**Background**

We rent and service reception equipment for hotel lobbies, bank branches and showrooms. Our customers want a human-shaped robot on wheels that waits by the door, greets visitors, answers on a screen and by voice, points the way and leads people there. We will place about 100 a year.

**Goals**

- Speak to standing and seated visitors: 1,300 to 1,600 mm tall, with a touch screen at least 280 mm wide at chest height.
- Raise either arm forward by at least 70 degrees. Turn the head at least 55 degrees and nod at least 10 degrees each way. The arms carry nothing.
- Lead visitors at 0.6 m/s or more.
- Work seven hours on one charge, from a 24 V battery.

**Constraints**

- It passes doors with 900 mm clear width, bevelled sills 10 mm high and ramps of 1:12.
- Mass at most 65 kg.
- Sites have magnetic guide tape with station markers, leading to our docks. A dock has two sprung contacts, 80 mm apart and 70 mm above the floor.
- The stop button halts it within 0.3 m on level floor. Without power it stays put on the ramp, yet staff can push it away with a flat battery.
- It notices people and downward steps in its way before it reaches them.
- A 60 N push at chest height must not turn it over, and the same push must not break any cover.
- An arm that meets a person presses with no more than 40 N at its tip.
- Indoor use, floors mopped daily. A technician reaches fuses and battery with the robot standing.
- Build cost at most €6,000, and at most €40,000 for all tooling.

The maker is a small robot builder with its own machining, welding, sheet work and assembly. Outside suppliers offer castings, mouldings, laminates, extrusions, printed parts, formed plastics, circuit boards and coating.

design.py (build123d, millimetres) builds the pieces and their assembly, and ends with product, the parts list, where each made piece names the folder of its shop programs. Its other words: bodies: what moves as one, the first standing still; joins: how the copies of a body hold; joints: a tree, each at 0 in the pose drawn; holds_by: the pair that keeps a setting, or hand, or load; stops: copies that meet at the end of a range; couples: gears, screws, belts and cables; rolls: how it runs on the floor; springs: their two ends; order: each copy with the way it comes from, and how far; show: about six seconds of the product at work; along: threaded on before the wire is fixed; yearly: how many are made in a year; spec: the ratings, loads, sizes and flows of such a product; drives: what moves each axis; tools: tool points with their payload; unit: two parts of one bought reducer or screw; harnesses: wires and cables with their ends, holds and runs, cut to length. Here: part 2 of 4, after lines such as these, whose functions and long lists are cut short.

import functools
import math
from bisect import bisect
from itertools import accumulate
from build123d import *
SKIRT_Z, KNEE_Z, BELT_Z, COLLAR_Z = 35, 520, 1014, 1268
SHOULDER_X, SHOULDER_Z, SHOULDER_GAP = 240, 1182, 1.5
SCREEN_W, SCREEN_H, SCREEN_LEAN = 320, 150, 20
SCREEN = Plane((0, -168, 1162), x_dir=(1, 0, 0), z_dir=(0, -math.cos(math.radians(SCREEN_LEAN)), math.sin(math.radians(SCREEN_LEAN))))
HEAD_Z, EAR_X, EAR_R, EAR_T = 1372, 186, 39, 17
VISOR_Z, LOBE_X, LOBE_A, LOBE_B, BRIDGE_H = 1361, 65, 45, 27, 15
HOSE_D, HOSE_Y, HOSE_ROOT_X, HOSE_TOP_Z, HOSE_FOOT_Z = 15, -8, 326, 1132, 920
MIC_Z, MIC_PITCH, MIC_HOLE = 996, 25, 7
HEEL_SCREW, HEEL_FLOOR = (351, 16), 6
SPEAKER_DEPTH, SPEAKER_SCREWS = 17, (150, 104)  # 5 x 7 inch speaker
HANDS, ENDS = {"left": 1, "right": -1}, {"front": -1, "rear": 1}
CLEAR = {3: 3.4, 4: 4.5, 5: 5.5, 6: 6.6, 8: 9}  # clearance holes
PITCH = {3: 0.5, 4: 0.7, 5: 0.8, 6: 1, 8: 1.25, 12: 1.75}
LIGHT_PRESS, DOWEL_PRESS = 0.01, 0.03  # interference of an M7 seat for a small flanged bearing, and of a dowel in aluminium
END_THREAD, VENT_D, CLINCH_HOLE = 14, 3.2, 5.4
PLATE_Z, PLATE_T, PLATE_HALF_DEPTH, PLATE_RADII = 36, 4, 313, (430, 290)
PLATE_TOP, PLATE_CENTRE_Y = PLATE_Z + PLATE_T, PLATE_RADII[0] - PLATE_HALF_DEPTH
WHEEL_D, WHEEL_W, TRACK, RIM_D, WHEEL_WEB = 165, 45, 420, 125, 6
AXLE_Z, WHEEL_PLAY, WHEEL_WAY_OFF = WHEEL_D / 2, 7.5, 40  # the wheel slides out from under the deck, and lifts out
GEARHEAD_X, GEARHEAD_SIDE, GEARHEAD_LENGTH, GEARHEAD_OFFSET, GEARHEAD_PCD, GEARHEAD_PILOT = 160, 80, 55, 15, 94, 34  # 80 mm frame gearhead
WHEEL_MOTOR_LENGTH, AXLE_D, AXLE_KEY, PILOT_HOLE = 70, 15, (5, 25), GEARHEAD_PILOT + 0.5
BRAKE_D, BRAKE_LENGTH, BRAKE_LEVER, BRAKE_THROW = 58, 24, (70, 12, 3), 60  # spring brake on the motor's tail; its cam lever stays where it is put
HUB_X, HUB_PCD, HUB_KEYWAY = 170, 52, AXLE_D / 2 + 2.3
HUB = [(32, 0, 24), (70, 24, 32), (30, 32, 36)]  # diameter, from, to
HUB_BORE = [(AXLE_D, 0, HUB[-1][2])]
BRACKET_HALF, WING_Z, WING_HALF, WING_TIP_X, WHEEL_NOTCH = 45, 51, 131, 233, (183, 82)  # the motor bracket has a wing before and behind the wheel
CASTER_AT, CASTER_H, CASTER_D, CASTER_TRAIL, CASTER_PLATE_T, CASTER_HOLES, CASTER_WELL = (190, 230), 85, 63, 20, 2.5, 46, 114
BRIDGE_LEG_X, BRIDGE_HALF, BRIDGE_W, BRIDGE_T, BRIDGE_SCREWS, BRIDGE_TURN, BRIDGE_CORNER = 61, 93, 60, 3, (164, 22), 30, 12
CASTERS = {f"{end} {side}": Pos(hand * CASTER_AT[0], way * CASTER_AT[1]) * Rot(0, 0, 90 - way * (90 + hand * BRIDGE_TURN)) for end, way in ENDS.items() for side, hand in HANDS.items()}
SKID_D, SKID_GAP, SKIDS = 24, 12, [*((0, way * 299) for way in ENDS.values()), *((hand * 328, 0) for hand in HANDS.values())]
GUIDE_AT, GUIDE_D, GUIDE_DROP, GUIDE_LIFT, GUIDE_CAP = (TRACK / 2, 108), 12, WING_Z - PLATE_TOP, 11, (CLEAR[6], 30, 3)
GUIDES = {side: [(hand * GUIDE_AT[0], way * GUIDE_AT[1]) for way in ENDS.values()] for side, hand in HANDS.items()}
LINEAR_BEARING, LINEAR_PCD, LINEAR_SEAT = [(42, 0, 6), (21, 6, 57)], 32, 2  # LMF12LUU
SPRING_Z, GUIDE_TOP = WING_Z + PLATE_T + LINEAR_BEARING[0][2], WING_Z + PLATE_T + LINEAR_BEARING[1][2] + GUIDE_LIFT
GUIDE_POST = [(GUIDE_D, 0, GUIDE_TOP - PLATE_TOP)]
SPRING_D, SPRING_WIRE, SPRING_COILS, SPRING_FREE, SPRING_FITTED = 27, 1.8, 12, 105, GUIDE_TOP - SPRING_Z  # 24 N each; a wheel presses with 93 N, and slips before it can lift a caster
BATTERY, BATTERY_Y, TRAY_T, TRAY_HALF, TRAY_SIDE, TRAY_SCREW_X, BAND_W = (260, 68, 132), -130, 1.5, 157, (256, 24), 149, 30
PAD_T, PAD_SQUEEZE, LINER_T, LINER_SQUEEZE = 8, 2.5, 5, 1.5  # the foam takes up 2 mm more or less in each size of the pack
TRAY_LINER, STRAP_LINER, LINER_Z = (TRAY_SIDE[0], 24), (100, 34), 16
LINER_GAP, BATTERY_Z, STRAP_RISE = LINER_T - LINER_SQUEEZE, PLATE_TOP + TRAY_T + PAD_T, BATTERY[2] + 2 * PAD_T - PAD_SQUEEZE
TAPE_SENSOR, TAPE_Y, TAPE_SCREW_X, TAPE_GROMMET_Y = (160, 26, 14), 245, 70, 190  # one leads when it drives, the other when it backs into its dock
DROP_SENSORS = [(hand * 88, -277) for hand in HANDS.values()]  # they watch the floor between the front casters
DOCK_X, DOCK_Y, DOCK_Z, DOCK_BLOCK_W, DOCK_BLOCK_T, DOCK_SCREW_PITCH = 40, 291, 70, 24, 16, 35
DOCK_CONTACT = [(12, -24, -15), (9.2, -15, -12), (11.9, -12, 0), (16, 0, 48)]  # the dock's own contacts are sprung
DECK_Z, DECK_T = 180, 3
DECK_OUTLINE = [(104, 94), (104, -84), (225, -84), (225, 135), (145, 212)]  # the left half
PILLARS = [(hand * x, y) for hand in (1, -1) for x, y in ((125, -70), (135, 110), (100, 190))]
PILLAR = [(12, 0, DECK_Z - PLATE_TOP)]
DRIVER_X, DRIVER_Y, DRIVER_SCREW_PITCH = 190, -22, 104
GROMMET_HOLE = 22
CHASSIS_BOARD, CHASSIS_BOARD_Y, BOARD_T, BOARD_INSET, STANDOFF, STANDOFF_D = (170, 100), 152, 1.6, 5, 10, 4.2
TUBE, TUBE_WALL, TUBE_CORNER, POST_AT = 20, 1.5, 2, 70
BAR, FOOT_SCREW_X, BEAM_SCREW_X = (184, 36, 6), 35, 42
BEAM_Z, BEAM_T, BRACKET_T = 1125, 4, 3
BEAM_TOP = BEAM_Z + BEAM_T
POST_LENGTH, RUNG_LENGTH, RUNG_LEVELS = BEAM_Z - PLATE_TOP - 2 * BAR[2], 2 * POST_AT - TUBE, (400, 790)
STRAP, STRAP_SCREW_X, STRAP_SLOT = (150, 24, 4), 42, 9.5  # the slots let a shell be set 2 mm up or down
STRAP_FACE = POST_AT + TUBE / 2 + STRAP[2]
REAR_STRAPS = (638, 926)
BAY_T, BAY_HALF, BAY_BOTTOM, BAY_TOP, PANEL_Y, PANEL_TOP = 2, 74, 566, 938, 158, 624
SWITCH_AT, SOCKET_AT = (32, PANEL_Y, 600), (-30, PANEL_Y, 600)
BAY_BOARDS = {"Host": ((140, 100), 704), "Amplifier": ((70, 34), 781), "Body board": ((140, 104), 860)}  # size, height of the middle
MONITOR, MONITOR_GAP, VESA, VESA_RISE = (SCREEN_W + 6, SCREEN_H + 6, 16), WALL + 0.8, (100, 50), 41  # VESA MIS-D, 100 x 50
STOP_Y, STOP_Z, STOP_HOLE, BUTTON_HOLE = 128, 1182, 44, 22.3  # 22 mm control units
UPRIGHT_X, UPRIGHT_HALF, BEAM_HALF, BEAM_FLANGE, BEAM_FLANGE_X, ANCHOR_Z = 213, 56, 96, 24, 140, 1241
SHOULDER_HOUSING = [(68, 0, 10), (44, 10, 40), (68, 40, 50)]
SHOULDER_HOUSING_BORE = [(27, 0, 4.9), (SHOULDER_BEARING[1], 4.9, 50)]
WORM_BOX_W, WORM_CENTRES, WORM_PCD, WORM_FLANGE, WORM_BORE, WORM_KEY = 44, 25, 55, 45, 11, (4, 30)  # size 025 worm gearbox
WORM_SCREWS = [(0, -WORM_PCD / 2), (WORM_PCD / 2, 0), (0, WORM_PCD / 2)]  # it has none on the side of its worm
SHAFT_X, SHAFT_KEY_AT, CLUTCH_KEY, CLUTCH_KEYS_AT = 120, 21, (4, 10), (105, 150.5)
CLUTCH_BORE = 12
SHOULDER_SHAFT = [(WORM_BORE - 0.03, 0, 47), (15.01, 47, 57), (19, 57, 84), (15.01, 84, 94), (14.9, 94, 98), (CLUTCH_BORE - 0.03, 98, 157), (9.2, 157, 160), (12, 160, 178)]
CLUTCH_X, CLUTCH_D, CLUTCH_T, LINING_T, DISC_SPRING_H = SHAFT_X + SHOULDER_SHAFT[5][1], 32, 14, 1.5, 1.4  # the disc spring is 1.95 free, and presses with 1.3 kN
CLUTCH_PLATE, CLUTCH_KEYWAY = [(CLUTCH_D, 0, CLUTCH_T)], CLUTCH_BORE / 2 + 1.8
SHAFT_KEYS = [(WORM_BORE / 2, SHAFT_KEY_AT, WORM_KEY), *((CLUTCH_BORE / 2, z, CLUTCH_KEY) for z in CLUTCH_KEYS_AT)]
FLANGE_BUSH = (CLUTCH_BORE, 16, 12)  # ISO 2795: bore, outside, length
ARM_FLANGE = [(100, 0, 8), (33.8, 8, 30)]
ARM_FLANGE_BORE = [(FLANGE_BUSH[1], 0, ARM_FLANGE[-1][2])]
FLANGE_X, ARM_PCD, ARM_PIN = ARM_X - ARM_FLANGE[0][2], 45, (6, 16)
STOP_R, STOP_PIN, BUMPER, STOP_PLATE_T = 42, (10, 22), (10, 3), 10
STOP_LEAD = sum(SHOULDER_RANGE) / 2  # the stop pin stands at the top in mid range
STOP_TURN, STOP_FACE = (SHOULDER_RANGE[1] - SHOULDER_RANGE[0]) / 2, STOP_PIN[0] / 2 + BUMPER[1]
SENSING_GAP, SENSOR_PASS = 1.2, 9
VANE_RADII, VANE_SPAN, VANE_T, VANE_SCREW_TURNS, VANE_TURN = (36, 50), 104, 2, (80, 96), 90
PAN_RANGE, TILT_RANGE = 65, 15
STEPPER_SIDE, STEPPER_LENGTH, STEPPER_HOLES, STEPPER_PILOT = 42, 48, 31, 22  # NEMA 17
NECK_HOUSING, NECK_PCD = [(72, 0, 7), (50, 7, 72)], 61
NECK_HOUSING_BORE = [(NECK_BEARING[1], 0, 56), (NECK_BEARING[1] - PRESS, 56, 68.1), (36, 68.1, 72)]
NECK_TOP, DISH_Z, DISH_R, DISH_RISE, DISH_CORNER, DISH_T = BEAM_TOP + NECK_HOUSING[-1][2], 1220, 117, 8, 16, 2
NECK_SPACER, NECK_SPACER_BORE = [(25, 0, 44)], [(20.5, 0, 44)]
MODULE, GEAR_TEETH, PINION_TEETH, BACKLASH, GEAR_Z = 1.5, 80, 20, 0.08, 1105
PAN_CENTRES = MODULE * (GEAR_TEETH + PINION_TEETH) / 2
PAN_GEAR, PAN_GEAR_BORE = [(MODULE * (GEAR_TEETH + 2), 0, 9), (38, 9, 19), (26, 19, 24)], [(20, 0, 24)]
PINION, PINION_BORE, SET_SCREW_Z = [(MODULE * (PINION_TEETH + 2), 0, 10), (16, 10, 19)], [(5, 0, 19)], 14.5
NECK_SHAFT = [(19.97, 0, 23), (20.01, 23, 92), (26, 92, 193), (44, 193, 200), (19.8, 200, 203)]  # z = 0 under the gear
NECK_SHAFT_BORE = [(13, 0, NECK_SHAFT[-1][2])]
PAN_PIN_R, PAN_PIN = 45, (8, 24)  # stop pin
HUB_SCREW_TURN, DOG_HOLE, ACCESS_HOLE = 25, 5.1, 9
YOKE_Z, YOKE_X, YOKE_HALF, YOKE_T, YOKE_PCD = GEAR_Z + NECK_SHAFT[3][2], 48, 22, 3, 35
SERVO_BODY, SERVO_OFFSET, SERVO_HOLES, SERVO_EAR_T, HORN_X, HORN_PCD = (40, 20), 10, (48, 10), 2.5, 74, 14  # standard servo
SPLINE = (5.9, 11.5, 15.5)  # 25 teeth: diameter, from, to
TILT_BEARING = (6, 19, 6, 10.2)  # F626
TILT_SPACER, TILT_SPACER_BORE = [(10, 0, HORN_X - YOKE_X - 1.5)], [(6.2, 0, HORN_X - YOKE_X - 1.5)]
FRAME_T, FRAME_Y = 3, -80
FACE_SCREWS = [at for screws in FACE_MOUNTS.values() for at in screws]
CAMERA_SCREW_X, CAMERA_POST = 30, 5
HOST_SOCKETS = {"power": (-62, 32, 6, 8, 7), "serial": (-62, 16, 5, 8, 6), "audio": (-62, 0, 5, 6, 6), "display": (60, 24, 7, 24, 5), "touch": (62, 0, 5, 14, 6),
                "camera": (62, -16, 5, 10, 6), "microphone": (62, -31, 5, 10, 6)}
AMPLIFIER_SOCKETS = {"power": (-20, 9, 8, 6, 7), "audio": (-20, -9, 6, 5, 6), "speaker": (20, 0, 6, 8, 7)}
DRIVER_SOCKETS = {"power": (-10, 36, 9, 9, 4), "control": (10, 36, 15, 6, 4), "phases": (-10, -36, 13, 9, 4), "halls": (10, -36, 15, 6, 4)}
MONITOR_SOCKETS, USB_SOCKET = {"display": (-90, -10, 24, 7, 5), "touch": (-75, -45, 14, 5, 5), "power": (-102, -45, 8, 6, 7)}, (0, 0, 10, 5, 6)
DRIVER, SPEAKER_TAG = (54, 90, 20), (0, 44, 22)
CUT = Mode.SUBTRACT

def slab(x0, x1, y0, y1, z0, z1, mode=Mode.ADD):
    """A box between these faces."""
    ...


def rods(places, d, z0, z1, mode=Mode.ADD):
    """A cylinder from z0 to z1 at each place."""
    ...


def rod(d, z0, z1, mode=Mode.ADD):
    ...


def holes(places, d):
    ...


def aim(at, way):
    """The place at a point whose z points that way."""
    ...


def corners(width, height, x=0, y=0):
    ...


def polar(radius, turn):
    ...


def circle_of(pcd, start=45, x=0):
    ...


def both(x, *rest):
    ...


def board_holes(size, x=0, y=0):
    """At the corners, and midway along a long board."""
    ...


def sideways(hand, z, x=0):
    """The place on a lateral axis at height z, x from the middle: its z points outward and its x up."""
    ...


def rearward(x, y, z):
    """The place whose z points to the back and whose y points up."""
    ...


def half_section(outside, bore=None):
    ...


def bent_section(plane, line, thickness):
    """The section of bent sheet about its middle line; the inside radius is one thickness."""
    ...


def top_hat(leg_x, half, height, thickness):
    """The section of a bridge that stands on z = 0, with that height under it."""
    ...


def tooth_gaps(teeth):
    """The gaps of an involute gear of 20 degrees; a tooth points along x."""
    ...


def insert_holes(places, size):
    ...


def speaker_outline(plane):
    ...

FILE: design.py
def make_arm_hose():
    lead, knee = 15, 14
    with BuildPart() as hose:
        with BuildLine(Plane.XZ) as path:
            leg = Line((HOSE_ROOT_X, HOSE_TOP_Z), (HOSE_ROOT_X + lead, HOSE_TOP_Z))
            bend = (HOSE_ROOT_X + lead + polar(knee, 30)[0], knee / 2)
            TangentArc(leg @ 1, (bend[0], HOSE_TOP_Z - bend[1]), tangent=(1, 0))
            TangentArc((bend[0], HOSE_TOP_Z - bend[1]), (bend[0], HOSE_FOOT_Z + bend[1]), tangent=polar(1, -60))
            TangentArc((bend[0], HOSE_FOOT_Z + bend[1]), (HOSE_ROOT_X + lead, HOSE_FOOT_Z), tangent=polar(1, -120))
            Line((HOSE_ROOT_X + lead, HOSE_FOOT_Z), (HOSE_ROOT_X, HOSE_FOOT_Z))
        with BuildSketch(Plane((HOSE_ROOT_X, 0, HOSE_TOP_Z), z_dir=(1, 0, 0))):
            Circle(HOSE_D / 2)
            Circle(HOSE_D / 2 - 1.5, mode=CUT)
        sweep(path=path.wire())
    return hose.part


# ---------------------------------------------------------------- chassis
def dock_screws():
    return [(x + k * DOCK_SCREW_PITCH / 2, y) for x, y in both(DOCK_X, DOCK_Y) for k in (-1, 1)]


def caster_spots(size):
    """The corners of a rectangle about each caster."""
    return [tuple((place * Pos(*at)).position)[:2] for place in CASTERS.values() for at in corners(*size)]


def make_chassis_plate():
    with BuildPart() as plate:
        with BuildSketch() as outline:
            for side, mode in ((1, Mode.ADD), (-1, Mode.INTERSECT)):
                with Locations(Pos(0, side * PLATE_CENTRE_Y) * Rot(0, 0, side * 90)):
                    Circle(PLATE_RADII[0], mode=mode)
            fillet(outline.vertices(), PLATE_RADII[1])
            with Locations(*(place * Pos(0, CASTER_WELL / 2) for place in CASTERS.values())):
                SlotCenterToCenter(CASTER_WELL, CASTER_WELL, rotation=90, mode=CUT)
            fillet([max(side.vertices(), key=lambda v: math.hypot(v.X, v.Y)) for side in outline.edges().filter_by(GeomType.LINE)], 6)
            with Locations(*both((TRACK + WHEEL_WAY_OFF) / 2, 0)):
                RectangleRounded(WHEEL_W + 2 * WHEEL_PLAY + WHEEL_WAY_OFF, WHEEL_D - 5, 8, mode=CUT)
            holes(caster_spots(BRIDGE_SCREWS) + GUIDES["left"] + GUIDES["right"], CLEAR[6])
            holes(corners(2 * FOOT_SCREW_X, 2 * POST_AT), CLEAR[8])
            holes(both(TRAY_SCREW_X, BATTERY_Y) + corners(2 * TAPE_SCREW_X, 2 * TAPE_Y) + dock_screws(), 4)
            holes(both(*HEEL_SCREW), 5)
            holes(PILLARS + SKIDS, CLEAR[5])
            holes(DROP_SENSORS, 18.5)
            holes([(0, way * TAPE_GROMMET_Y) for way in ENDS.values()], GROMMET_HOLE)
        extrude(amount=PLATE_T)
    return plate.part


def make_motor_bracket():
    """It carries the gearmotor, and rides on two guide posts."""
    face, top = sideways(1, AXLE_Z - WING_Z, GEARHEAD_X), AXLE_Z + GEARHEAD_OFFSET + GEARHEAD_SIDE / 2 + 4 - WING_Z
    web, edge = GEARHEAD_X + PLATE_T / 2, [(WING_HALF, 0), (WING_HALF, 5 * PLATE_T), (BRACKET_HALF, top)]
    with BuildPart() as bracket:
        extrude(bent_section(Plane.XZ, [(WING_TIP_X, PLATE_T / 2), (web, PLATE_T / 2), (web, top)], PLATE_T), WING_HALF, both=True)
        with BuildSketch(Plane.YZ):
            Polygon(*edge, *[(-y, z) for y, z in edge[::-1]], align=None)
        extrude(amount=WING_TIP_X, mode=Mode.INTERSECT)
        with BuildSketch():
            with Locations((WHEEL_NOTCH[0], 0)):
                RectangleRounded(100, 2 * WHEEL_NOTCH[1], 6, align=(Align.MIN, Align.CENTER))
        extrude(amount=PLATE_T, mode=CUT)
        fillet(bracket.edges().filter_by(Axis.Z).group_by(Axis.X)[-1], 10)
        rods(GUIDES["left"], GUIDE_D + 1, 0, PLATE_T, CUT)
        rods([Pos(*guide) * Pos(*at) for guide in GUIDES["left"] for at in circle_of(LINEAR_PCD)], 4, 0, PLATE_T, CUT)
        rods([face], PILOT_HOLE, 0, PLATE_T, CUT)
        rods([face * Pos(*at) for at in circle_of(GEARHEAD_PCD, x=GEARHEAD_OFFSET)], CLEAR[6], 0, PLATE_T, CUT)
    return bracket.part


def make_wheel_hub():
    with BuildPart() as hub:
        revolve(half_section(HUB, HUB_BORE))
        slab(0, HUB_KEYWAY, -AXLE_KEY[0] / 2, AXLE_KEY[0] / 2, 0, HUB[-1][2], CUT)  # DIN 6885 keyway
        rods(circle_of(HUB_PCD), 6, *HUB[1][1:], CUT)
    return hub.part


def make_caster_bridge():
    with BuildPart() as bridge:
        extrude(top_hat(BRIDGE_LEG_X, BRIDGE_HALF, CASTER_H - PLATE_TOP, BRIDGE_T), BRIDGE_W / 2, both=True)
        for end in (0, -1):
            chamfer(bridge.edges().filter_by(Axis.Z).group_by(Axis.X)[end], BRIDGE_CORNER)
        rods(corners(*BRIDGE_SCREWS), CLEAR[6], 0, BRIDGE_T, CUT)
        rods(corners(CASTER_HOLES, CASTER_HOLES), CLEAR[6], 0, CASTER_H, CUT)
    return bridge.part


def make_skid():
    """It hangs under the chassis plate, from z = 0."""
    with BuildPart() as skid:
        rod(SKID_D, SKID_GAP - PLATE_Z, 0)
        fillet(skid.edges().sort_by(Axis.Z)[0], 7)
        insert_holes([(0, 0)], 5)
    return skid.part


def tapped_end(place, size, depth):
    """A blind tapped hole: the thread, three pitches of core below it, and the drill's point."""
    core, floor = round(size - PITCH[size], 1), depth + 3 * PITCH[size]
    rods([place], size, -depth, 0, CUT)
    rods([place], core, -floor, 0, CUT)
    with Locations(place * Pos(0, 0, -floor)):
        Cone(0, core / 2, 0.3 * core, align=(Align.CENTER, Align.CENTER, Align.MAX), mode=CUT)


def make_guide_post():
    with BuildPart() as post:
        revolve(half_section(GUIDE_POST))
        tapped_end(Rot(180, 0, 0), 6, END_THREAD)
        tapped_end(Pos(0, 0, GUIDE_POST[0][2]), 6, END_THREAD)
    return post.part


def make_wheel_spring():
    return make_ring(SPRING_D - 2 * SPRING_WIRE, SPRING_D, SPRING_FITTED)


def make_battery_tray():
    side, (length, height) = (BATTERY[1] + TRAY_T) / 2 + LINER_GAP, TRAY_SIDE
    with BuildPart() as tray:
        extrude(bent_section(Plane.YZ, [(-side, height), (-side, TRAY_T / 2), (side, TRAY_T / 2), (side, height)], TRAY_T), length / 2, both=True)
        slab(-TRAY_HALF, TRAY_HALF, -BAND_W / 2, BAND_W / 2, 0, TRAY_T)
        rods(both(TRAY_SCREW_X, 0), CLEAR[4], 0, TRAY_T, CUT)
    return tray.part


def foam_strip(size, thickness):
    with BuildPart() as strip:
        with BuildSketch():
            RectangleRounded(*size, 4)
        extrude(amount=thickness)
    return strip.part


def make_battery_pad():
    return foam_strip((BATTERY[0] - 10, BATTERY[1] - 10), PAD_T)


def make_tray_liner():
    return foam_strip(TRAY_LINER, LINER_T)


def make_strap_liner():
    return foam_strip(STRAP_LINER, LINER_T)


def make_battery_strap():
    with BuildPart() as strap:
        extrude(top_hat((BATTERY[0] + TRAY_T) / 2 + LINER_GAP, TRAY_HALF, STRAP_RISE, TRAY_T), BAND_W / 2, both=True)
        rods(both(TRAY_SCREW_X, 0), CLEAR[4], 0, TRAY_T, CUT)
    return strap.part


def make_dock_block():
    contact = rearward(0, DOCK_BLOCK_T / 2, DOCK_Z - PLATE_TOP)
    with BuildPart() as block:
        slab(-DOCK_SCREW_PITCH / 2 - 6, DOCK_SCREW_PITCH / 2 + 6, -DOCK_BLOCK_T / 2, DOCK_BLOCK_T / 2, 0, 6)
        slab(-DOCK_BLOCK_W / 2, DOCK_BLOCK_W / 2, -DOCK_BLOCK_T / 2, DOCK_BLOCK_T / 2, 0, DOCK_Z - PLATE_TOP + DOCK_BLOCK_W / 2)
        fillet(block.edges().filter_by(Axis.Y).group_by(Axis.Z)[-1], 5)
        rods(both(DOCK_SCREW_PITCH / 2, 0), CLEAR[4], 0, 6, CUT)
        rods([contact], DOCK_CONTACT[0][0] + 0.3, -DOCK_BLOCK_T, 0, CUT)
    return block.part


def make_dock_contact():
    """A nut holds it in its block; the ring terminal is screwed to its bare end."""
    with BuildPart() as contact:
        revolve(half_section(DOCK_CONTACT))
        tapped_end(aim((0, 0, DOCK_CONTACT[0][1]), (0, 0, -1)), 5, END_THREAD)
    return contact.part


def make_deck_pillar():
    with BuildPart() as pillar:
        revolve(half_section(PILLAR))
        tapped_end(Rot(180, 0, 0), 5, END_THREAD)
        tapped_end(Pos(0, 0, PILLAR[0][2]), 5, END_THREAD)
    return pillar.part


def make_deck():
    with BuildPart() as deck:
        with BuildSketch() as outline:
            Polygon(*DECK_OUTLINE, *[(-x, y) for x, y in DECK_OUTLINE[::-1]], align=None)
            fillet(outline.vertices(), 10)
            holes(PILLARS, CLEAR[5])
            holes(corners(2 * DRIVER_X, DRIVER_SCREW_PITCH, 0, DRIVER_Y), CLINCH_HOLE)
            holes(board_holes(CHASSIS_BOARD, 0, CHASSIS_BOARD_Y), STANDOFF_D)
        extrude(amount=DECK_T)
    return deck.part


def bare_board(size):
    with BuildPart() as board:
        with BuildSketch():
            Rectangle(*size)
            holes(board_holes(size), 3.2)
        extrude(amount=BOARD_T)
    return board.part


def make_chassis_board():
    return bare_board(CHASSIS_BOARD)


def make_body_board():
    return bare_board(BAY_BOARDS["Body board"][0])


# ---------------------------------------------------------------- welded frame and what hangs on it
def square_tube(length):
    with BuildPart() as piece:
        with BuildSketch():
            RectangleRounded(TUBE, TUBE, TUBE_CORNER)
            RectangleRounded(TUBE - 2 * TUBE_WALL, TUBE - 2 * TUBE_WALL, TUBE_CORNER - TUBE_WALL, mode=CUT)
        extrude(amount=length)
        rods([sideways(1, length / 2)], VENT_D, 0, TUBE, CUT)  # vent for welding
    return piece.part


def make_post():
    return square_tube(POST_LENGTH)


def make_rung():
    return square_tube(RUNG_LENGTH)


def flat_bar(size, screw_x, hole):
    with BuildPart() as bar:
        with BuildSketch():
            RectangleRounded(*size[:2], 3)
            holes(both(screw_x, 0), hole)
        extrude(amount=size[2])
    return bar.part


def make_foot_bar():
    return flat_bar(BAR, FOOT_SCREW_X, CLEAR[8])


def make_top_bar():
    with BuildPart() as bar:
        add(flat_bar(BAR, BEAM_SCREW_X, 6))
        rods([(0, POST_AT)], PAN_GEAR[0][0] + 6, 0, BAR[2], CUT)  # lets the pan gear pass
    return bar.part


def make_cross_strap():
    with BuildPart() as strap:
        with BuildSketch():
            RectangleRounded(*STRAP[:2], 3)
            with Locations(*both(STRAP_SCREW_X, 0)):
                SlotOverall(STRAP_SLOT, CLEAR[5], rotation=90, mode=CUT)
        extrude(amount=STRAP[2])
    return strap.part


def make_bay_strap():
    return flat_bar(STRAP, STRAP_SCREW_X, 4)


def bay_standoffs():
    return [rearward(x, STRAP_FACE, z) for size, height in BAY_BOARDS.values() for x, z in board_holes(size, 0, height)]


def make_bay_plate():
    back, panel, shelf = STRAP_FACE + BAY_T / 2, PANEL_Y - BAY_T / 2, BAY_BOTTOM + BAY_T / 2
    with BuildPart() as plate:
        extrude(bent_section(Plane.YZ, [(back, BAY_TOP), (back, shelf), (panel, shelf), (panel, PANEL_TOP)], BAY_T), BAY_HALF, both=True)
        rods([rearward(*at) for z in REAR_STRAPS for at in both(STRAP_SCREW_X, STRAP_FACE, z)], CLEAR[4], 0, BAY_T, CUT)
        rods(bay_standoffs(), STANDOFF_D, 0, BAY_T, CUT)
        rods([rearward(*SWITCH_AT)], BUTTON_HOLE, -BAY_T, 0, CUT)
        rods([rearward(*SOCKET_AT)], 16.3, -BAY_T, 0, CUT)  # GX16 socket
    return plate.part


def make_shoulder_beam():
    middle, end, flange, top = BEAM_Z + BEAM_T / 2, UPRIGHT_X + BEAM_T / 2, BEAM_HALF - BEAM_T / 2, ANCHOR_Z + 8
    uprights = [sideways(hand, SHOULDER_Z, UPRIGHT_X) for hand in (1, -1)]
    with BuildPart() as beam:
        extrude(bent_section(Plane.XZ, [(-end, top), (-end, middle), (end, middle), (end, top)], BEAM_T), UPRIGHT_HALF, both=True)
        chamfer(beam.edges().filter_by(Axis.X).group_by(Axis.Z)[-1], 36)
        extrude(bent_section(Plane.YZ, [(-flange, BEAM_TOP - BEAM_FLANGE), (-flange, middle), (flange, middle), (flange, BEAM_TOP - BEAM_FLANGE)], BEAM_T), BEAM_FLANGE_X, both=True)
        with BuildSketch(Plane.XY.offset(BEAM_Z)):  # the web tapers toward the uprights
            taper = [(BEAM_FLANGE_X, 12 - BEAM_HALF), (UPRIGHT_X - 18, -UPRIGHT_HALF), (UPRIGHT_X - 18, UPRIGHT_HALF), (BEAM_FLANGE_X, BEAM_HALF - 12)]
            Polygon(*taper, *[(-x, -y) for x, y in taper], align=None)
        extrude(amount=BEAM_T)
        with BuildSketch(Plane.XY.offset(BEAM_Z)):  # the slot that limits the pan
            with BuildLine(mode=Mode.PRIVATE):
                sweep_of_pin = CenterArc((0, 0), PAN_PIN_R, 180.6 - PAN_RANGE, 2 * PAN_RANGE - 1.2)
            SlotArc(sweep_of_pin, PAN_PIN[0] + 1)
        extrude(amount=BEAM_T, mode=CUT)
        for places, d in (([(0, 0)], NECK_HOUSING_BORE[-1][0]), (circle_of(NECK_PCD), CLEAR[4]), ([(0, -PAN_PIN_R)], 8), ([(PAN_CENTRES, 0)], STEPPER_PILOT + 0.2),
                          (corners(STEPPER_HOLES, STEPPER_HOLES, PAN_CENTRES), CLEAR[3]), (corners(2 * BEAM_SCREW_X, 2 * POST_AT), CLEAR[6])):
            rods(places, d, BEAM_Z, BEAM_TOP, CUT)
        for places, d in (([(0, 0)], SHOULDER_HOUSING_BORE[0][0]), (circle_of(WORM_PCD), CLEAR[5]), ([(ANCHOR_Z - SHOULDER_Z, 0)], 4)):
            rods([upright * Pos(*at) for upright in uprights for at in places], d, 0, BEAM_T, CUT)
        rods([Pos(0, STOP_R) * upright for upright in uprights], 8, 0, BEAM_T, CUT)
    return beam.part


def monitor_screws():
    return [SCREEN.offset(-MONITOR_GAP - MONITOR[2] - BRACKET_T).location * Pos(*at) * Rot(180, 0, 0) for at in corners(*VESA, 0, VESA_RISE)]


def make_screen_bracket():
    top = SCREEN.from_local_coords((0, VESA_RISE + VESA[1] / 2 + 9, -MONITOR_GAP - MONITOR[2] - BRACKET_T / 2))
    foot = BEAM_TOP + BRACKET_T / 2
    knee = top.Y - (top.Z - foot) * math.tan(math.radians(SCREEN_LEAN))
    with BuildPart() as bracket:
        extrude(bent_section(Plane.YZ, [(12 - POST_AT, foot), (knee, foot), (top.Y, top.Z)], BRACKET_T), VESA[0] / 2 + 10, both=True)
        rods(both(BEAM_SCREW_X, -POST_AT), CLEAR[6], BEAM_TOP, BEAM_TOP + BRACKET_T, CUT)
        rods(monitor_screws(), CLEAR[4], -BRACKET_T - 1, 1, CUT)
    return bracket.part


def make_button_bracket():
    foot, upright = BEAM_TOP + BRACKET_T / 2, STOP_Y - BRACKET_T / 2
    with BuildPart() as bracket:
        extrude(bent_section(Plane.YZ, [(POST_AT - 12, foot), (upright, foot), (upright, STOP_Z + 20)], BRACKET_T), BEAM_SCREW_X + 11, both=True)
        chamfer(bracket.edges().filter_by(Axis.Y).group_by(Axis.Z)[-1], 34)
        rods(both(BEAM_SCREW_X, POST_AT), CLEAR[6], BEAM_TOP, BEAM_TOP + BRACKET_T, CUT)
        rods([rearward(0, STOP_Y, STOP_Z)], BUTTON_HOLE, -BRACKET_T, 0, CUT)
    return bracket.part


# ---------------------------------------------------------------- shoulder joint
def make_shoulder_housing():
    with BuildPart() as housing:
        revolve(half_section(SHOULDER_HOUSING, SHOULDER_HOUSING_BORE))
        rods(WORM_SCREWS, 5, *SHOULDER_HOUSING[0][1:], CUT)
        rods(circle_of(WORM_PCD), 5, *SHOULDER_HOUSING[-1][1:], CUT)
    return housing.part


def key_seat(radius, z, key):
    """A DIN 6885 keyseat on the x side of a shaft."""
    with BuildSketch(Plane((radius - 0.6 * key[0], 0, z), x_dir=(0, 0, 1), z_dir=(1, 0, 0))) as seat:
        SlotOverall(key[1], key[0])
    return seat.sketch


def make_shoulder_shaft():
    with BuildPart() as shaft:
        revolve(half_section(SHOULDER_SHAFT))
        for radius, z, key in SHAFT_KEYS:
            extrude(key_seat(radius, z, key), key[0], mode=CUT)
    return shaft.part


def make_clutch_plate():
    with BuildPart() as plate:
        revolve(half_section(CLUTCH_PLATE, [(CLUTCH_BORE, 0, CLUTCH_T)]))
        slab(0, CLUTCH_KEYWAY, -CLUTCH_KEY[0] / 2, CLUTCH_KEY[0] / 2, 0, CLUTCH_T, CUT)  # DIN 6885 keyway
    return plate.part


def arm_vane(hand):
    """Where the vane lies under the arm flange of that hand; the left one is turned over."""
    return Rot(0, 0, -hand * (VANE_TURN + STOP_LEAD)) * Pos(0, 0, -VANE_T / 2) * Rot(90 + 90 * hand, 0, 0) * Pos(0, 0, -VANE_T / 2)


def pan_vane():
    return Pos(0, 0, PAN_GEAR[0][2]) * Rot(0, 0, -VANE_TURN)


def vane_holes(*vanes):
    return [tuple((vane * Pos(*polar(sum(VANE_RADII) / 2, turn))).position)[:2] for vane in vanes for turn in VANE_SCREW_TURNS]


def make_home_vane():
    with BuildPart() as vane:
        with BuildSketch(Plane.XZ):
            with Locations((VANE_RADII[0], 0)):
                Rectangle(VANE_RADII[1] - VANE_RADII[0], VANE_T, align=Align.MIN)
        revolve(revolution_arc=VANE_SPAN)
        fillet(vane.edges().filter_by(Axis.Z), 1)
        rods(vane_holes(Location()), CLEAR[3], 0, VANE_T, CUT)
    return vane.part


def make_stop_plate():
    """The arm's pin runs in the notch, whose ends carry the bumpers."""
    apex, reach = -STOP_FACE / math.sin(math.radians(STOP_TURN)), polar(ARM_FLANGE[0][0], STOP_TURN)
    with BuildPart() as plate:
        with BuildSketch() as outline:
            Circle(ARM_FLANGE[0][0] / 2)
            Polygon((apex, 0), (apex + reach[0], -reach[1]), (apex + reach[0], reach[1]), align=None, mode=CUT)
            Circle(STOP_R - STOP_PIN[0] / 2 - 1.5)
            fillet(outline.vertices().filter_by(lambda v: abs(v.Y) > 1), 1)
            holes([(0, 0)], CLUTCH_D + 2)
            holes(circle_of(WORM_PCD), CLEAR[5])
            holes([(0, -STOP_R), (0, STOP_R)], SENSOR_PASS)
        extrude(amount=STOP_PLATE_T)
    return plate.part


def make_arm_flange():
    with BuildPart() as flange:
        revolve(half_section(ARM_FLANGE, ARM_FLANGE_BORE))
        rods(circle_of(ARM_PCD), 5, *ARM_FLANGE[0][1:], CUT)
        rods([(STOP_R, 0)], STOP_PIN[0] - DOWEL_PRESS, *ARM_FLANGE[0][1:], CUT)
        rods([(-STOP_R, 0)], ARM_PIN[0] - DOWEL_PRESS, *ARM_FLANGE[0][1:], CUT)
        rods(vane_holes(arm_vane(1), arm_vane(-1)), 3, *ARM_FLANGE[0][1:], CUT)
    return flange.part


# ---------------------------------------------------------------- neck
def make_neck_housing():
    with BuildPart() as housing:
        revolve(half_section(NECK_HOUSING, NECK_HOUSING_BORE))
        rods(circle_of(NECK_PCD), 4, *NECK_HOUSING[0][1:], CUT)
    return housing.part


def make_neck_dish():
    """It closes the collar, and sits on the neck housing. Its floor stays 53 mm under the nodding head, and the collar about 28 mm, which is room for a finger."""
    seat, floor, rim = NECK_HOUSING[-1][0] / 2 + 0.15, DISH_Z - NECK_TOP, COLLAR_Z - 9 - NECK_TOP
    with BuildPart() as dish:
        with BuildSketch(Plane.XZ):
            with BuildLine():
                Polyline((seat - 2, floor), (seat - 2, 0), (seat, 0), (seat, -13), (seat + 1, -14), (seat + 3, -14), (seat + 3, 2), (seat + 1, 4), (seat + 1, floor - DISH_T))
                FilletPolyline((seat - 2, floor), (DISH_R - DISH_T, floor + DISH_RISE), (DISH_R - DISH_T, rim), radius=DISH_CORNER)
                FilletPolyline((seat + 1, floor - DISH_T), (DISH_R, floor + DISH_RISE - DISH_T), (DISH_R, rim), radius=DISH_CORNER + DISH_T)
                TangentArc((DISH_R - DISH_T, rim), (DISH_R, rim), tangent=(0, 1))
            make_face()
        revolve()
    return dish.part


def hub_screw(way, radius=0):
    """A radial place in the pan gear's hub: of the screw whose tip drives the shaft (way 1), or of the set screw that takes up its play (way -1)."""
    return Rot(0, 0, way * HUB_SCREW_TURN) * sideways(-1, SET_SCREW_Z, radius)


def make_neck_shaft():
    with BuildPart() as shaft:
        revolve(half_section(NECK_SHAFT, NECK_SHAFT_BORE))
        rods(circle_of(YOKE_PCD), 4, *NECK_SHAFT[3][1:], CUT)
        rods([hub_screw(1)], DOG_HOLE, 0, NECK_SHAFT[0][0], CUT)
    return shaft.part


def make_neck_spacer():
    with BuildPart() as spacer:
        revolve(half_section(NECK_SPACER, NECK_SPACER_BORE))
    return spacer.part


def make_pan_gear():
    with BuildPart() as gear:
        revolve(half_section(PAN_GEAR, PAN_GEAR_BORE))
        extrude(tooth_gaps(GEAR_TEETH), PAN_GEAR[0][2], dir=(0, 0, 1), mode=CUT)
        rods([(-PAN_PIN_R, 0)], PAN_PIN[0] - DOWEL_PRESS, *PAN_GEAR[0][1:], CUT)
        rods(vane_holes(pan_vane()), 3, *PAN_GEAR[0][1:], CUT)
        rods(circle_of(NECK_PCD), ACCESS_HOLE, *PAN_GEAR[0][1:], CUT)  # a key reaches the neck housing's screws, by which the mesh is set
        for way, size in ((1, 5), (-1, 4)):
            rods([hub_screw(way)], size, 0, PAN_GEAR[1][0] / 2, CUT)
    return gear.part


def make_pan_pinion():
    with BuildPart() as pinion:
        revolve(half_section(PINION, PINION_BORE))
        extrude(tooth_gaps(PINION_TEETH), PINION[0][2], dir=(0, 0, 1), mode=CUT)
        rods([sideways(1, SET_SCREW_Z)], 4, 0, PINION[1][0] / 2, CUT)
    return pinion.part


def make_neck_yoke():
    upright, top = YOKE_X - YOKE_T / 2, HEAD_Z - YOKE_Z + 21
    servo = sideways(1, HEAD_Z - YOKE_Z - SERVO_OFFSET, YOKE_X)
    with BuildPart() as yoke:
        extrude(bent_section(Plane.XZ, [(-upright, top), (-upright, YOKE_T / 2), (upright, YOKE_T / 2), (upright, top)], YOKE_T), YOKE_HALF, both=True)
        fillet(yoke.edges().filter_by(Axis.X).group_by(Axis.Z)[-1], 10)
        rod(NECK_SHAFT[-1][0] + 0.2, 0, YOKE_T, CUT)
        rods(circle_of(YOKE_PCD), CLEAR[4], 0, YOKE_T, CUT)
        with BuildSketch(Plane(servo)):
            RectangleRounded(SERVO_BODY[0] + 0.6, SERVO_BODY[1] + 0.6, 0.5)
            with GridLocations(*SERVO_HOLES, 2, 2):
                Circle(3 / 2)
        extrude(amount=-YOKE_T, mode=CUT)
        rods([sideways(-1, HEAD_Z - YOKE_Z, YOKE_X)], TILT_BEARING[0], -YOKE_T, 0, CUT)
    return yoke.part

def make_tilt_spacer():
    with BuildPart() as spacer:
        revolve(half_section(TILT_SPACER, TILT_SPACER_BORE))
    return spacer.part


def make_head_frame():
    cheek, front = HORN_X + FRAME_T / 2, FRAME_Y + FRAME_T / 2
    horn = sideways(1, HEAD_Z, HORN_X)
    with BuildPart() as frame:
        extrude(bent_section(Plane.XY.offset(HEAD_Z), [(-cheek, 20), (-cheek, front), (cheek, front), (cheek, 20)], FRAME_T), 22, both=True)
        fillet(frame.edges().filter_by(Axis.X).group_by(Axis.Y)[-1], 14)
        slab(-55, 55, FRAME_Y, FRAME_Y + FRAME_T, HEAD_Z, FACE_SCREWS[0][1] + 9)
        slab(-22, 22, FRAME_Y, FRAME_Y + FRAME_T, FACE_SCREWS[-1][1] - 9, HEAD_Z)
        for end in (0, -1):
            fillet(frame.edges().filter_by(Axis.Y).group_by(Axis.Z)[end], 8)
        rods([horn * Pos(*at) for at in circle_of(HORN_PCD)], CLEAR[3], 0, FRAME_T, CUT)
        rods([sideways(-1, HEAD_Z, HORN_X)], TILT_BEARING[1] - LIGHT_PRESS, 0, FRAME_T, CUT)
        rods([rearward(x, FRAME_Y, z) for x, z in FACE_SCREWS], CLEAR[4], 0, FRAME_T, CUT)
        rods([rearward(0, FRAME_Y, VISOR_Z)], 16, 0, FRAME_T, CUT)  # way for the camera's plug
        rods([rearward(*at) for at in both(CAMERA_SCREW_X, FRAME_Y, VISOR_Z)], CLEAR[3], 0, FRAME_T, CUT)
    return frame.part


# ---------------------------------------------------------------- standard parts
def hexagon(across, z0, z1, mode=Mode.ADD):
    with BuildSketch(Plane.XY.offset(z0)) as outline:
        RegularPolygon(across / 2, 6, major_radius=False)
    extrude(outline.sketch, z1 - z0, mode=mode)


def shank(d, length):
    rod(d, 0.12 * d - length, 0)
    with Locations((0, 0, -length)):
        Cone(0.38 * d, d / 2, 0.12 * d, align=(Align.CENTER, Align.CENTER, Align.MIN))


def make_cap_screw(d, length):
    head_d, key = {3: (5.5, 2.5), 4: (7, 3), 5: (8.5, 4), 6: (10, 5), 8: (13, 6)}[d]
    with BuildPart() as screw:
        rod(head_d, 0, d)
        chamfer(screw.edges().sort_by(Axis.Z)[-1], d / 12)
        hexagon(key, 0.45 * d, d, CUT)
        shank(d, length)
    return screw.part


def make_captive_screw():
    """An M5 x 12 cap screw whose washer is held by the rolled thread."""
    with BuildPart() as screw:
        with Locations((0, 0, 1)):
            add(make_cap_screw(5, 12))
        rod(10, 0, 1)
    return screw.part


def make_button_screw():
    with BuildPart() as screw:
        with BuildSketch(Plane.XZ):
            with BuildLine():
                Polyline((1.6, 2.2), (0, 2.2), (0, 0), (3.8, 0), (3.8, 0.3))
                RadiusArc((1.6, 2.2), (3.8, 0.3), 4)
            make_face()
        revolve()
        hexagon(2.5, 0.9, 2.2, CUT)
        shank(4, 10)
    return screw.part


def make_pan_screw(d, length, head_d, head_h):
    with BuildPart() as screw:
        rod(head_d, 0, head_h)
        fillet(screw.edges().sort_by(Axis.Z)[-1], head_h / 2)
        with Locations(Pos(0, 0, head_h), Pos(0, 0, head_h) * Rot(0, 0, 90)):
            Box(d, 0.6, head_h, mode=CUT)
        shank(d, length)
    return screw.part


def make_set_screw(length):
    with BuildPart() as screw:
        shank(4, length)
        hexagon(2, -2, 0, CUT)
    return screw.part


def make_nut(d, across, height, collar=0):
    with BuildPart() as nut:
        hexagon(across, 0, height)
        if collar:
            rod(across - 1.5, height, height + collar)
        rod(d, 0, height + collar, CUT)
    return nut.part


def make_ring(bore, outside, length, z=0):
    with BuildPart() as ring:
        rod(outside, z, z + length)
        rod(bore, z, z + length, CUT)
    return ring.part


def make_round(steps, bore=0):
    with BuildPart() as piece:
        for step in steps:
            rod(*step)
        if bore:
            rod(bore, steps[0][1], steps[-1][2], CUT)
    return piece.part


def make_dowel(d, length, z=0):
    with BuildPart() as dowel:
        revolve(half_section([(d, z, z + length)]))
    return dowel.part


def make_key(width, length):
    with BuildPart() as key:
        with BuildSketch():
            SlotOverall(length, width)
        extrude(amount=width)
    return key.part


def make_inner_ring(bearing):
    with BuildPart() as ring:
        revolve(half_section([(bearing[3], 0, bearing[2])], [(bearing[0], 0, bearing[2])]))
    return ring.part


def make_outer_ring(bearing, flange=0):
    _, outside, width, race = bearing
    with BuildPart() as ring:
        revolve(half_section([(outside, 0, width)], [(race + 0.1, 0, width)]))
        if flange:
            rod(outside + 2 * flange, width - flange, width)
            rod(race + 0.1, 0, width, CUT)
        rods([(0, 0, 0), (0, 0, width)], 0.84 * outside, -0.5, 0.5, CUT)  # the seals lie back
    return ring.part


def make_flange_bush():
    bore, outside, length = FLANGE_BUSH
    with BuildPart() as bush:
        revolve(half_section([(outside + DOWEL_PRESS, 0, length)], [(bore, 0, length)]))
    return bush.part


def make_linear_bearing():
    with BuildPart() as bearing:
        revolve(half_section(LINEAR_BEARING, [(GUIDE_D + 0.04, 0, LINEAR_BEARING[-1][2])]))
        rods(circle_of(LINEAR_PCD), CLEAR[4], 0, LINEAR_SEAT, CUT)
        rods(circle_of(LINEAR_PCD), 7.5, LINEAR_SEAT, LINEAR_BEARING[0][2], CUT)
    return bearing.part


def make_disc_spring():
    with BuildPart() as spring:
        with BuildSketch(Plane.XZ):
            Polygon((6.1, DISC_SPRING_H - 1), (13, 0), (14, 0), (14, 1), (7.1, DISC_SPRING_H), (6.1, DISC_SPRING_H), align=None)
        revolve()
    return spring.part


# ---------------------------------------------------------------- bought units
def block(width, height, corner, z0, z1, at=(0, 0)):
    with BuildSketch(Plane.XY.offset(z0)) as outline:
        with Locations(at):
            RectangleRounded(width, height, corner)
    extrude(outline.sketch, z1 - z0)


def sockets(table, z, way=1):
    for x, y, length, width, height in table.values():
        block(length, width, 0.5, z, z + way * height, (x, y))


def make_gearhead():
    with BuildPart() as case:
        block(GEARHEAD_SIDE, GEARHEAD_SIDE, 6, -GEARHEAD_LENGTH, 0, (GEARHEAD_OFFSET, 0))
        rod(GEARHEAD_PILOT, 0, 3)
        rod(18.06, -28, 3, CUT)
        rod(38, -40.1, -27.9, CUT)
        rods([(GEARHEAD_OFFSET, 0)], 8.06, -GEARHEAD_LENGTH, -40, CUT)
        rods(circle_of(GEARHEAD_PCD, x=GEARHEAD_OFFSET), 6, -15, 0, CUT)
    return case.part


def make_gearhead_shaft():
    shoulder = HUB_X - GEARHEAD_X
    with BuildPart() as shaft:
        revolve(half_section([(36, -40, -28), (18, -28, shoulder), (AXLE_D - 0.02, shoulder, shoulder + 35)]))
        extrude(key_seat(AXLE_D / 2, shoulder + 17, AXLE_KEY), AXLE_KEY[0], mode=CUT)
        rod(6, shoulder + 21, shoulder + 35, CUT)
    return shaft.part


def make_wheel_motor():
    with BuildPart() as case:
        block(GEARHEAD_SIDE, GEARHEAD_SIDE, 6, -8, 0)
        rod(GEARHEAD_SIDE - 2, -WHEEL_MOTOR_LENGTH, -8)
        fillet(case.edges().sort_by(Axis.Z)[0], 4)
        rods([aim((0, 0, 15 - WHEEL_MOTOR_LENGTH), (1, 0, 0))], 14, 30, GEARHEAD_SIDE / 2 + 4)  # outlet of the leads
        rod(41, -55.1, -9.9, CUT)
        rod(8.06, -WHEEL_MOTOR_LENGTH, 0, CUT)
    return case.part


def make_wheel_rotor():
    """Its tail carries the brake's disc."""
    return make_round([(44, -WHEEL_MOTOR_LENGTH - 7, -WHEEL_MOTOR_LENGTH - 3), (8, -WHEEL_MOTOR_LENGTH - 3, -55), (40, -55, -10), (8, -10, 14.5)])


def make_wheel_brake():
    """Its face on the motor is z = 0. The lever turns on the stud at its back, between two pegs."""
    back = -BRAKE_LENGTH - BRAKE_LEVER[2] - 0.2
    with BuildPart() as case:
        rod(BRAKE_D, -BRAKE_LENGTH, 0)
        chamfer(case.edges().sort_by(Axis.Z)[0], 1)
        rod(8, back, -BRAKE_LENGTH)
        rod(14, back - 2, back)
        rods([Rot(0, 0, way * BRAKE_THROW / 2) * Pos(22, way * (BRAKE_LEVER[1] / 2 + 2)) for way in (1, -1)], 4, back, -BRAKE_LENGTH)
        rods([aim((0, 0, -BRAKE_LENGTH / 2), (1, 0, 0))], 8, 0, BRAKE_D / 2 + 4)  # outlet of the leads
        rod(45, -7.1, -2.9, CUT)
        rod(8.06, -3, 0, CUT)
    return case.part


def make_brake_lever():
    length, width, thickness = BRAKE_LEVER
    with BuildPart() as lever:
        with BuildSketch():
            Rectangle(length, width, align=(Align.MIN, Align.CENTER))
            with Locations((0, 0), (length, 0)):
                Circle(10)
            holes([(0, 0)], 8.06)
        extrude(amount=-thickness)
    return lever.part


def make_wheel_rim():
    web = HUB_X + HUB[1][2] - TRACK / 2
    with BuildPart() as rim:
        rod(RIM_D, -WHEEL_W / 2, WHEEL_W / 2)
        rod(RIM_D - 8, -WHEEL_W / 2, web, CUT)
        rod(RIM_D - 8, web + WHEEL_WEB, WHEEL_W / 2, CUT)
        for places, d in (([(0, 0)], HUB[2][0] + 0.1), (circle_of(HUB_PCD), CLEAR[6]), (circle_of(92) + circle_of(92, 0), 16)):
            rods(places, d, web, web + WHEEL_WEB, CUT)
    return rim.part


def make_tyre(d=WHEEL_D, width=WHEEL_W, bore=RIM_D):
    with BuildPart() as tyre:
        rod(d, -width / 2, width / 2)
        fillet(tyre.edges().filter_by(GeomType.CIRCLE), width / 5)
        rod(bore, -width / 2, width / 2, CUT)
    return tyre.part


def make_caster_plate():
    with BuildPart() as plate:
        block(60, 60, 6, -CASTER_PLATE_T, 0)
        rod(42, -8, 0)
        rod(12, -16.1, 0)
        rod(20, -18.5, -16.1)
        rods(corners(CASTER_HOLES, CASTER_HOLES), CLEAR[6], -CASTER_PLATE_T, 0, CUT)
    return plate.part


def make_caster_fork():
    axle = (CASTER_TRAIL, CASTER_D / 2 - CASTER_H)
    with BuildPart() as fork:
        with BuildSketch(Plane.YZ.offset(12.8), Plane.YZ.offset(-15.3)) as legs:
            Polygon((-14, -14), (axle[0] - 9, axle[1] - 9), (axle[0] + 12, axle[1] - 9), (14, -14), align=None)
            fillet(legs.vertices().group_by(Axis.Y)[0], 6)
        extrude(amount=2.5)
        rod(44, -16, -8.1)
        rods([aim((0, *axle), (1, 0, 0))], 8, -17, 17)
        rod(12.1, -17, 0, CUT)
    return fork.part


def make_battery():
    with BuildPart() as pack:
        Box(*BATTERY, align=(Align.CENTER, Align.CENTER, Align.MIN))
        fillet(pack.edges(), 4)
    return pack.part


def make_tape_sensor():
    length, width, height = TAPE_SENSOR
    with BuildPart() as sensor:
        block(length, width, 3, -height, 0)
        rods(both(TAPE_SCREW_X, 0), CLEAR[4], -6, 0, CUT)
        rods(both(TAPE_SCREW_X, 0), 9, -height, -6, CUT)
    return sensor.part


def make_wheel_driver():
    with BuildPart() as driver:
        block(DRIVER[0], DRIVER_SCREW_PITCH + 12, 4, 0, 3)
        block(*DRIVER[:2], 2, 3, DRIVER[2])
        with Locations((0, 0, DRIVER[2] + 2)), GridLocations(7, 1, 7, 1):
            Box(2, 46, 4)
        sockets(DRIVER_SOCKETS, DRIVER[2])
        rods([(0, -DRIVER_SCREW_PITCH / 2), (0, DRIVER_SCREW_PITCH / 2)], CLEAR[4], 0, 3, CUT)
    return driver.part


def make_host():
    with BuildPart() as host:
        add(bare_board(BAY_BOARDS["Host"][0]))
        block(40, 40, 1, BOARD_T, 6)
        with Locations((0, 0, 11)), GridLocations(6, 1, 7, 1):
            Box(1.6, 40, 10)
        sockets(HOST_SOCKETS | {"network": (-30, -39, 16, 21, 13), "USB 1": (15, -42, 14, 15, 7), "USB 2": (36, -42, 14, 15, 7), "radio": (-25, 36, 14, 14, 2)}, BOARD_T)
    return host.part


def make_amplifier():
    with BuildPart() as amplifier:
        add(bare_board(BAY_BOARDS["Amplifier"][0]))
        block(16, 22, 1, BOARD_T, 10)
        sockets(AMPLIFIER_SOCKETS, BOARD_T)
    return amplifier.part


def make_monitor():
    with BuildPart() as monitor:
        block(*MONITOR[:2], 4, -5, 0)
        block(MONITOR[0] - 12, MONITOR[1] - 10, 4, -MONITOR[2], -5)
        rods(corners(*VESA, 0, VESA_RISE), 4, -MONITOR[2], 7 - MONITOR[2], CUT)
        sockets(MONITOR_SOCKETS, -MONITOR[2], -1)
    return monitor.part


def make_speaker():
    with BuildPart() as speaker:
        extrude(speaker_outline(Plane.XY), 2)
        slab(-100, 100, -65, 65, 0, 2, Mode.INTERSECT)
        for grow, z, mode in ((2, 2, Mode.ADD), (0, 0, CUT)):
            with BuildSketch(Plane.XY.offset(z)):
                Ellipse(82 + grow, 57 + grow)
            with BuildSketch(Plane.XY.offset(z + 26)):
                Ellipse(26 + grow, 24 + grow)
            loft(mode=mode)
        rod(66, 28, 44)
        block(22, 6, 1, 13, SPEAKER_TAG[2], SPEAKER_TAG[:2])
        rods(corners(*SPEAKER_SCREWS), 4, 0, 2, CUT)
    return speaker.part


def make_microphones():
    with BuildPart() as array:
        block(2 * MIC_PITCH + 20, 16, 2, 0, BOARD_T)
        rods([(k * MIC_PITCH, 0) for k in (-1, 0, 1)], 6, -9, 0)
        sockets({"USB": USB_SOCKET}, BOARD_T)
        rods(both(MIC_PITCH / 2, 0), 3.8, 0, BOARD_T, CUT)
    return array.part


def make_camera():
    with BuildPart() as camera:
        block(2 * LOBE_X + 22, 22, 2, -CAMERA_POST - BOARD_T, -CAMERA_POST)
        rods(both(LOBE_X, 0), 14, -27, -CAMERA_POST)
        rods(both(CAMERA_SCREW_X, 0), 6, -CAMERA_POST, 0)
        rods(both(CAMERA_SCREW_X, 0), 3, -CAMERA_POST, 0, CUT)
        sockets({"USB": USB_SOCKET}, -CAMERA_POST)
    return camera.part


def make_stop_button():
    with BuildPart() as button:
        rod(38, 16, 28)
        fillet(button.edges().sort_by(Axis.Z)[-1], 7)
        rod(29, 0, 8)
        rod(22, -15, 16)
    return button.part


def make_key_switch():
    with BuildPart() as switch:
        rod(29, 0, 8)
        chamfer(switch.edges().sort_by(Axis.Z)[-1], 2)
        rod(22, -14, 0)
        slab(-1, 1, -5, 5, 2, 8, CUT)
    return switch.part


def make_contact_block():
    with BuildPart() as unit:
        rod(30, 0, 14)
        block(22, 30, 2, 14, 38)
        rod(22, 0, 13, CUT)
    return unit.part


def make_charging_socket():
    with BuildPart() as socket:
        rod(19, 0, 2)
        rod(16, -12, 7)
        rod(13, -3, 7, CUT)
        rods([polar(3.5, turn) for turn in (90, 210, 330)], 2.4, -17, 5)
    return socket.part


def make_stepper():
    """Its face is z = 0; the socket is on its x side."""
    with BuildPart() as case:
        slab(-STEPPER_SIDE / 2, STEPPER_SIDE / 2, -STEPPER_SIDE / 2, STEPPER_SIDE / 2, -STEPPER_LENGTH, 0)
        chamfer(case.edges().filter_by(Axis.Z), 4)
        slab(0, STEPPER_SIDE / 2 + 6, -8, 8, -STEPPER_LENGTH, 8 - STEPPER_LENGTH)
        rod(STEPPER_PILOT, 0, 2)
        rod(23, -38.1, -7.9, CUT)
        rod(5.04, -45, 2, CUT)
        rods(corners(STEPPER_HOLES, STEPPER_HOLES), 3, -6, 0, CUT)
    return case.part


def make_pan_rotor():
    with BuildPart() as rotor:
        rod(PINION_BORE[0][0] - 0.02, -44, 24)
        rod(22, -38, -8)
        slab(2, 3, -3, 3, 4, 24, CUT)
    return rotor.part


def make_worm_box():
    """Its output axis is x, and its worm lies along y below it."""
    worm, side = rearward(0, WORM_FLANGE, -WORM_CENTRES), sideways(1, 0)
    with BuildPart() as case:
        slab(-WORM_BOX_W / 2, WORM_BOX_W / 2, -35, 35, -48, 35)
        fillet(case.edges().filter_by(Axis.X), 8)
        rods([worm], 34, -10, 0)
        slab(-STEPPER_SIDE / 2, STEPPER_SIDE / 2, WORM_FLANGE - 5, WORM_FLANGE, -WORM_CENTRES - STEPPER_SIDE / 2, STEPPER_SIDE / 2 - WORM_CENTRES)
        for d, z0, z1 in ((STEPPER_PILOT + 0.1, -2.5, 0), (14.2, -66, 0)):
            rods([worm], d, z0, z1, CUT)
        rods([side], 37, -6.1, 6.1, CUT)
        rods([side], 20.06, -WORM_BOX_W, WORM_BOX_W, CUT)
        rods([side * Pos(*at) for at in WORM_SCREWS], CLEAR[5], -WORM_BOX_W, WORM_BOX_W, CUT)
    return case.part


def make_worm_wheel():
    with BuildPart() as wheel:
        rod(20, -WORM_BOX_W / 2, WORM_BOX_W / 2)
        rod(36, -6, 6)
        rod(WORM_BORE, -WORM_BOX_W, WORM_BOX_W, CUT)
        slab(0, WORM_BORE / 2 + 1.8, -WORM_KEY[0] / 2, WORM_KEY[0] / 2, -WORM_BOX_W, WORM_BOX_W, CUT)
    return wheel.part


def make_servo():
    with BuildPart() as case:
        block(*SERVO_BODY, 1, -27, 10, (-SERVO_OFFSET, 0))
        block(SERVO_HOLES[0] + 7, SERVO_BODY[1] - 1, 1, 0, SERVO_EAR_T, (-SERVO_OFFSET, 0))
        rod(13, 10, 11.4)
        rod(5.96, 0, 12, CUT)
        rod(12.4, -0.1, 3.1, CUT)
        rods(corners(*SERVO_HOLES, -SERVO_OFFSET), CLEAR[3], 0, SERVO_EAR_T, CUT)
    return case.part


def make_servo_shaft():
    with BuildPart() as shaft:
        rod(12, 0, 3)
        rod(SPLINE[0], 3, SPLINE[2])
        rod(3, SPLINE[2] - 6, SPLINE[2], CUT)
    return shaft.part


def make_servo_horn():
    """A servo saver: the splined hub drives the disc through a C-spring, which opens under overload and centres it again."""
    face = HORN_X - YOKE_X
    with BuildPart() as horn:
        for step in ((14, SPLINE[1], face - 3), (19, SPLINE[1] + 2, face - 5), (21, face - 3, face)):
            rod(*step)
        rod(*SPLINE, CUT)
        rod(CLEAR[3], 0, face, CUT)
        rod(6.5, SPLINE[2] + 2, face, CUT)
        rods(circle_of(HORN_PCD), 3, face - 5, face, CUT)
    return horn.part


def make_grommet():
    return make_round([(GROMMET_HOLE + 3, -PLATE_T - 2, -PLATE_T), (GROMMET_HOLE, -PLATE_T, 0), (GROMMET_HOLE + 6, 0, 2)], 16)


def make_tie_mount():
    with BuildPart() as mount:
        block(19, 19, 2, 0, 1.5)
        slab(-4, 4, -5, 5, 1.5, 5)
        slab(-4, 4, -2.5, 2.5, 1.5, 3.5, CUT)
    return mount.part


# ---------------------------------------------------------------- where the copies stand
PLACES, GROUPS, BODIES = {}, {}, {"chassis": []}


def put(piece, places, group=None, body="chassis"):
    """Enters copies of a piece. The group's name stands for them in the joins and in the order of assembly."""
    for place in places if isinstance(places, list) else [places]:
        PLACES.setdefault(piece, []).append(place)
        name = f"{piece}-{len(PLACES[piece])}"
        GROUPS.setdefault(group or piece, []).append((name, place))
        BODIES.setdefault(body, []).append(name)


def names(*groups):
    return [name for group in groups for name, _ in GROUPS[group]]


def copies(piece, shape):
    return [place * shape for place in PLACES[piece]]


def from_above(spots, z):
    return [Pos(x, y, z) for x, y in spots]


def from_below(spots, z):
    return [Pos(x, y, z) * FLIP for x, y in spots]


def bolted(group, spots, size, length, foot):
    """Screws through a foot of that thickness and the chassis plate, with lock nuts below."""
    put(f"Screw M{size}x{length}", from_above(spots, PLATE_TOP + foot), f"{group} screws")
    put(f"Lock nut M{size}", from_below(spots, PLATE_Z), f"{group} nuts")


def key_place(shaft, radius, z, key):
    return shaft * Plane((radius - 0.6 * key[0], 0, z), x_dir=(0, 0, 1), z_dir=(1, 0, 0)).location


FLIP, HALF_TURN, HERE = Rot(180, 0, 0), Rot(0, 0, 180), Location()

put("Chassis plate", Pos(0, 0, PLATE_Z))
for side, hand in HANDS.items():
    axle, wheel, carrier = functools.partial(sideways, hand, AXLE_Z), f"{side} wheel", f"{side} carrier"
    motor = axle(GEARHEAD_X - GEARHEAD_LENGTH) * Pos(GEARHEAD_OFFSET, 0)
    put("Guide post", from_above(GUIDES[side], PLATE_TOP))
    put("Screw M6x16", from_below(GUIDES[side], PLATE_Z), "guide screws")
    put("Wheel spring", from_above(GUIDES[side], SPRING_Z), f"{side} springs")
    put("Spring cap", from_above(GUIDES[side], GUIDE_TOP), f"{side} spring caps")
    put("Screw M6x12", from_above(GUIDES[side], GUIDE_TOP + GUIDE_CAP[2]), f"{side} spring cap screws")
    put("Motor bracket", Pos(0, 0, WING_Z) * Rot(0, 0, 90 - 90 * hand), f"{side} bracket", carrier)
    put("Linear bearing", from_above(GUIDES[side], WING_Z + PLATE_T), f"{side} linear bearings", carrier)
    put("Screw M4x6", [seat * Pos(*at) for seat in from_above(GUIDES[side], WING_Z + PLATE_T + LINEAR_SEAT) for at in circle_of(LINEAR_PCD)], f"{side} linear bearing screws", carrier)
    put("Gearhead", axle(GEARHEAD_X), f"{side} gearmotor", carrier)
    put("Gearhead shaft", axle(GEARHEAD_X), f"{side} gearmotor", wheel)
    put("Wheel motor", motor, f"{side} gearmotor", carrier)
    put("Wheel rotor", motor, f"{side} gearmotor", f"{side} wheel rotor")
    put("Wheel brake", motor * Pos(0, 0, -WHEEL_MOTOR_LENGTH), f"{side} gearmotor", carrier)
    put("Brake lever", motor * Pos(0, 0, -WHEEL_MOTOR_LENGTH - BRAKE_LENGTH - 0.1) * Rot(0, 0, -BRAKE_THROW / 2), f"{side} gearmotor", f"{side} brake release")
    put("Screw M6x16", [axle(GEARHEAD_X + PLATE_T) * Pos(*at) for at in circle_of(GEARHEAD_PCD, x=GEARHEAD_OFFSET)], f"{side} gearhead screws", carrier)
    put("Key 5x25", key_place(axle(HUB_X), AXLE_D / 2, 17, AXLE_KEY), f"{side} wheel key", wheel)
    put("Wheel hub", axle(HUB_X), f"{side} hub", wheel)
    put("End washer", axle(HUB_X + HUB[-1][2]), f"{side} hub washer", wheel)
    put("Screw M6x12", axle(HUB_X + HUB[-1][2] + 2), f"{side} hub screw", wheel)
    put("Wheel rim", axle(TRACK / 2), wheel, wheel)
    put("Tyre", axle(TRACK / 2), wheel, wheel)
    put("Screw M6x16", [axle(HUB_X + HUB[1][2] + WHEEL_WEB) * Pos(*at) for at in circle_of(HUB_PCD)], f"{side} wheel screws", wheel)
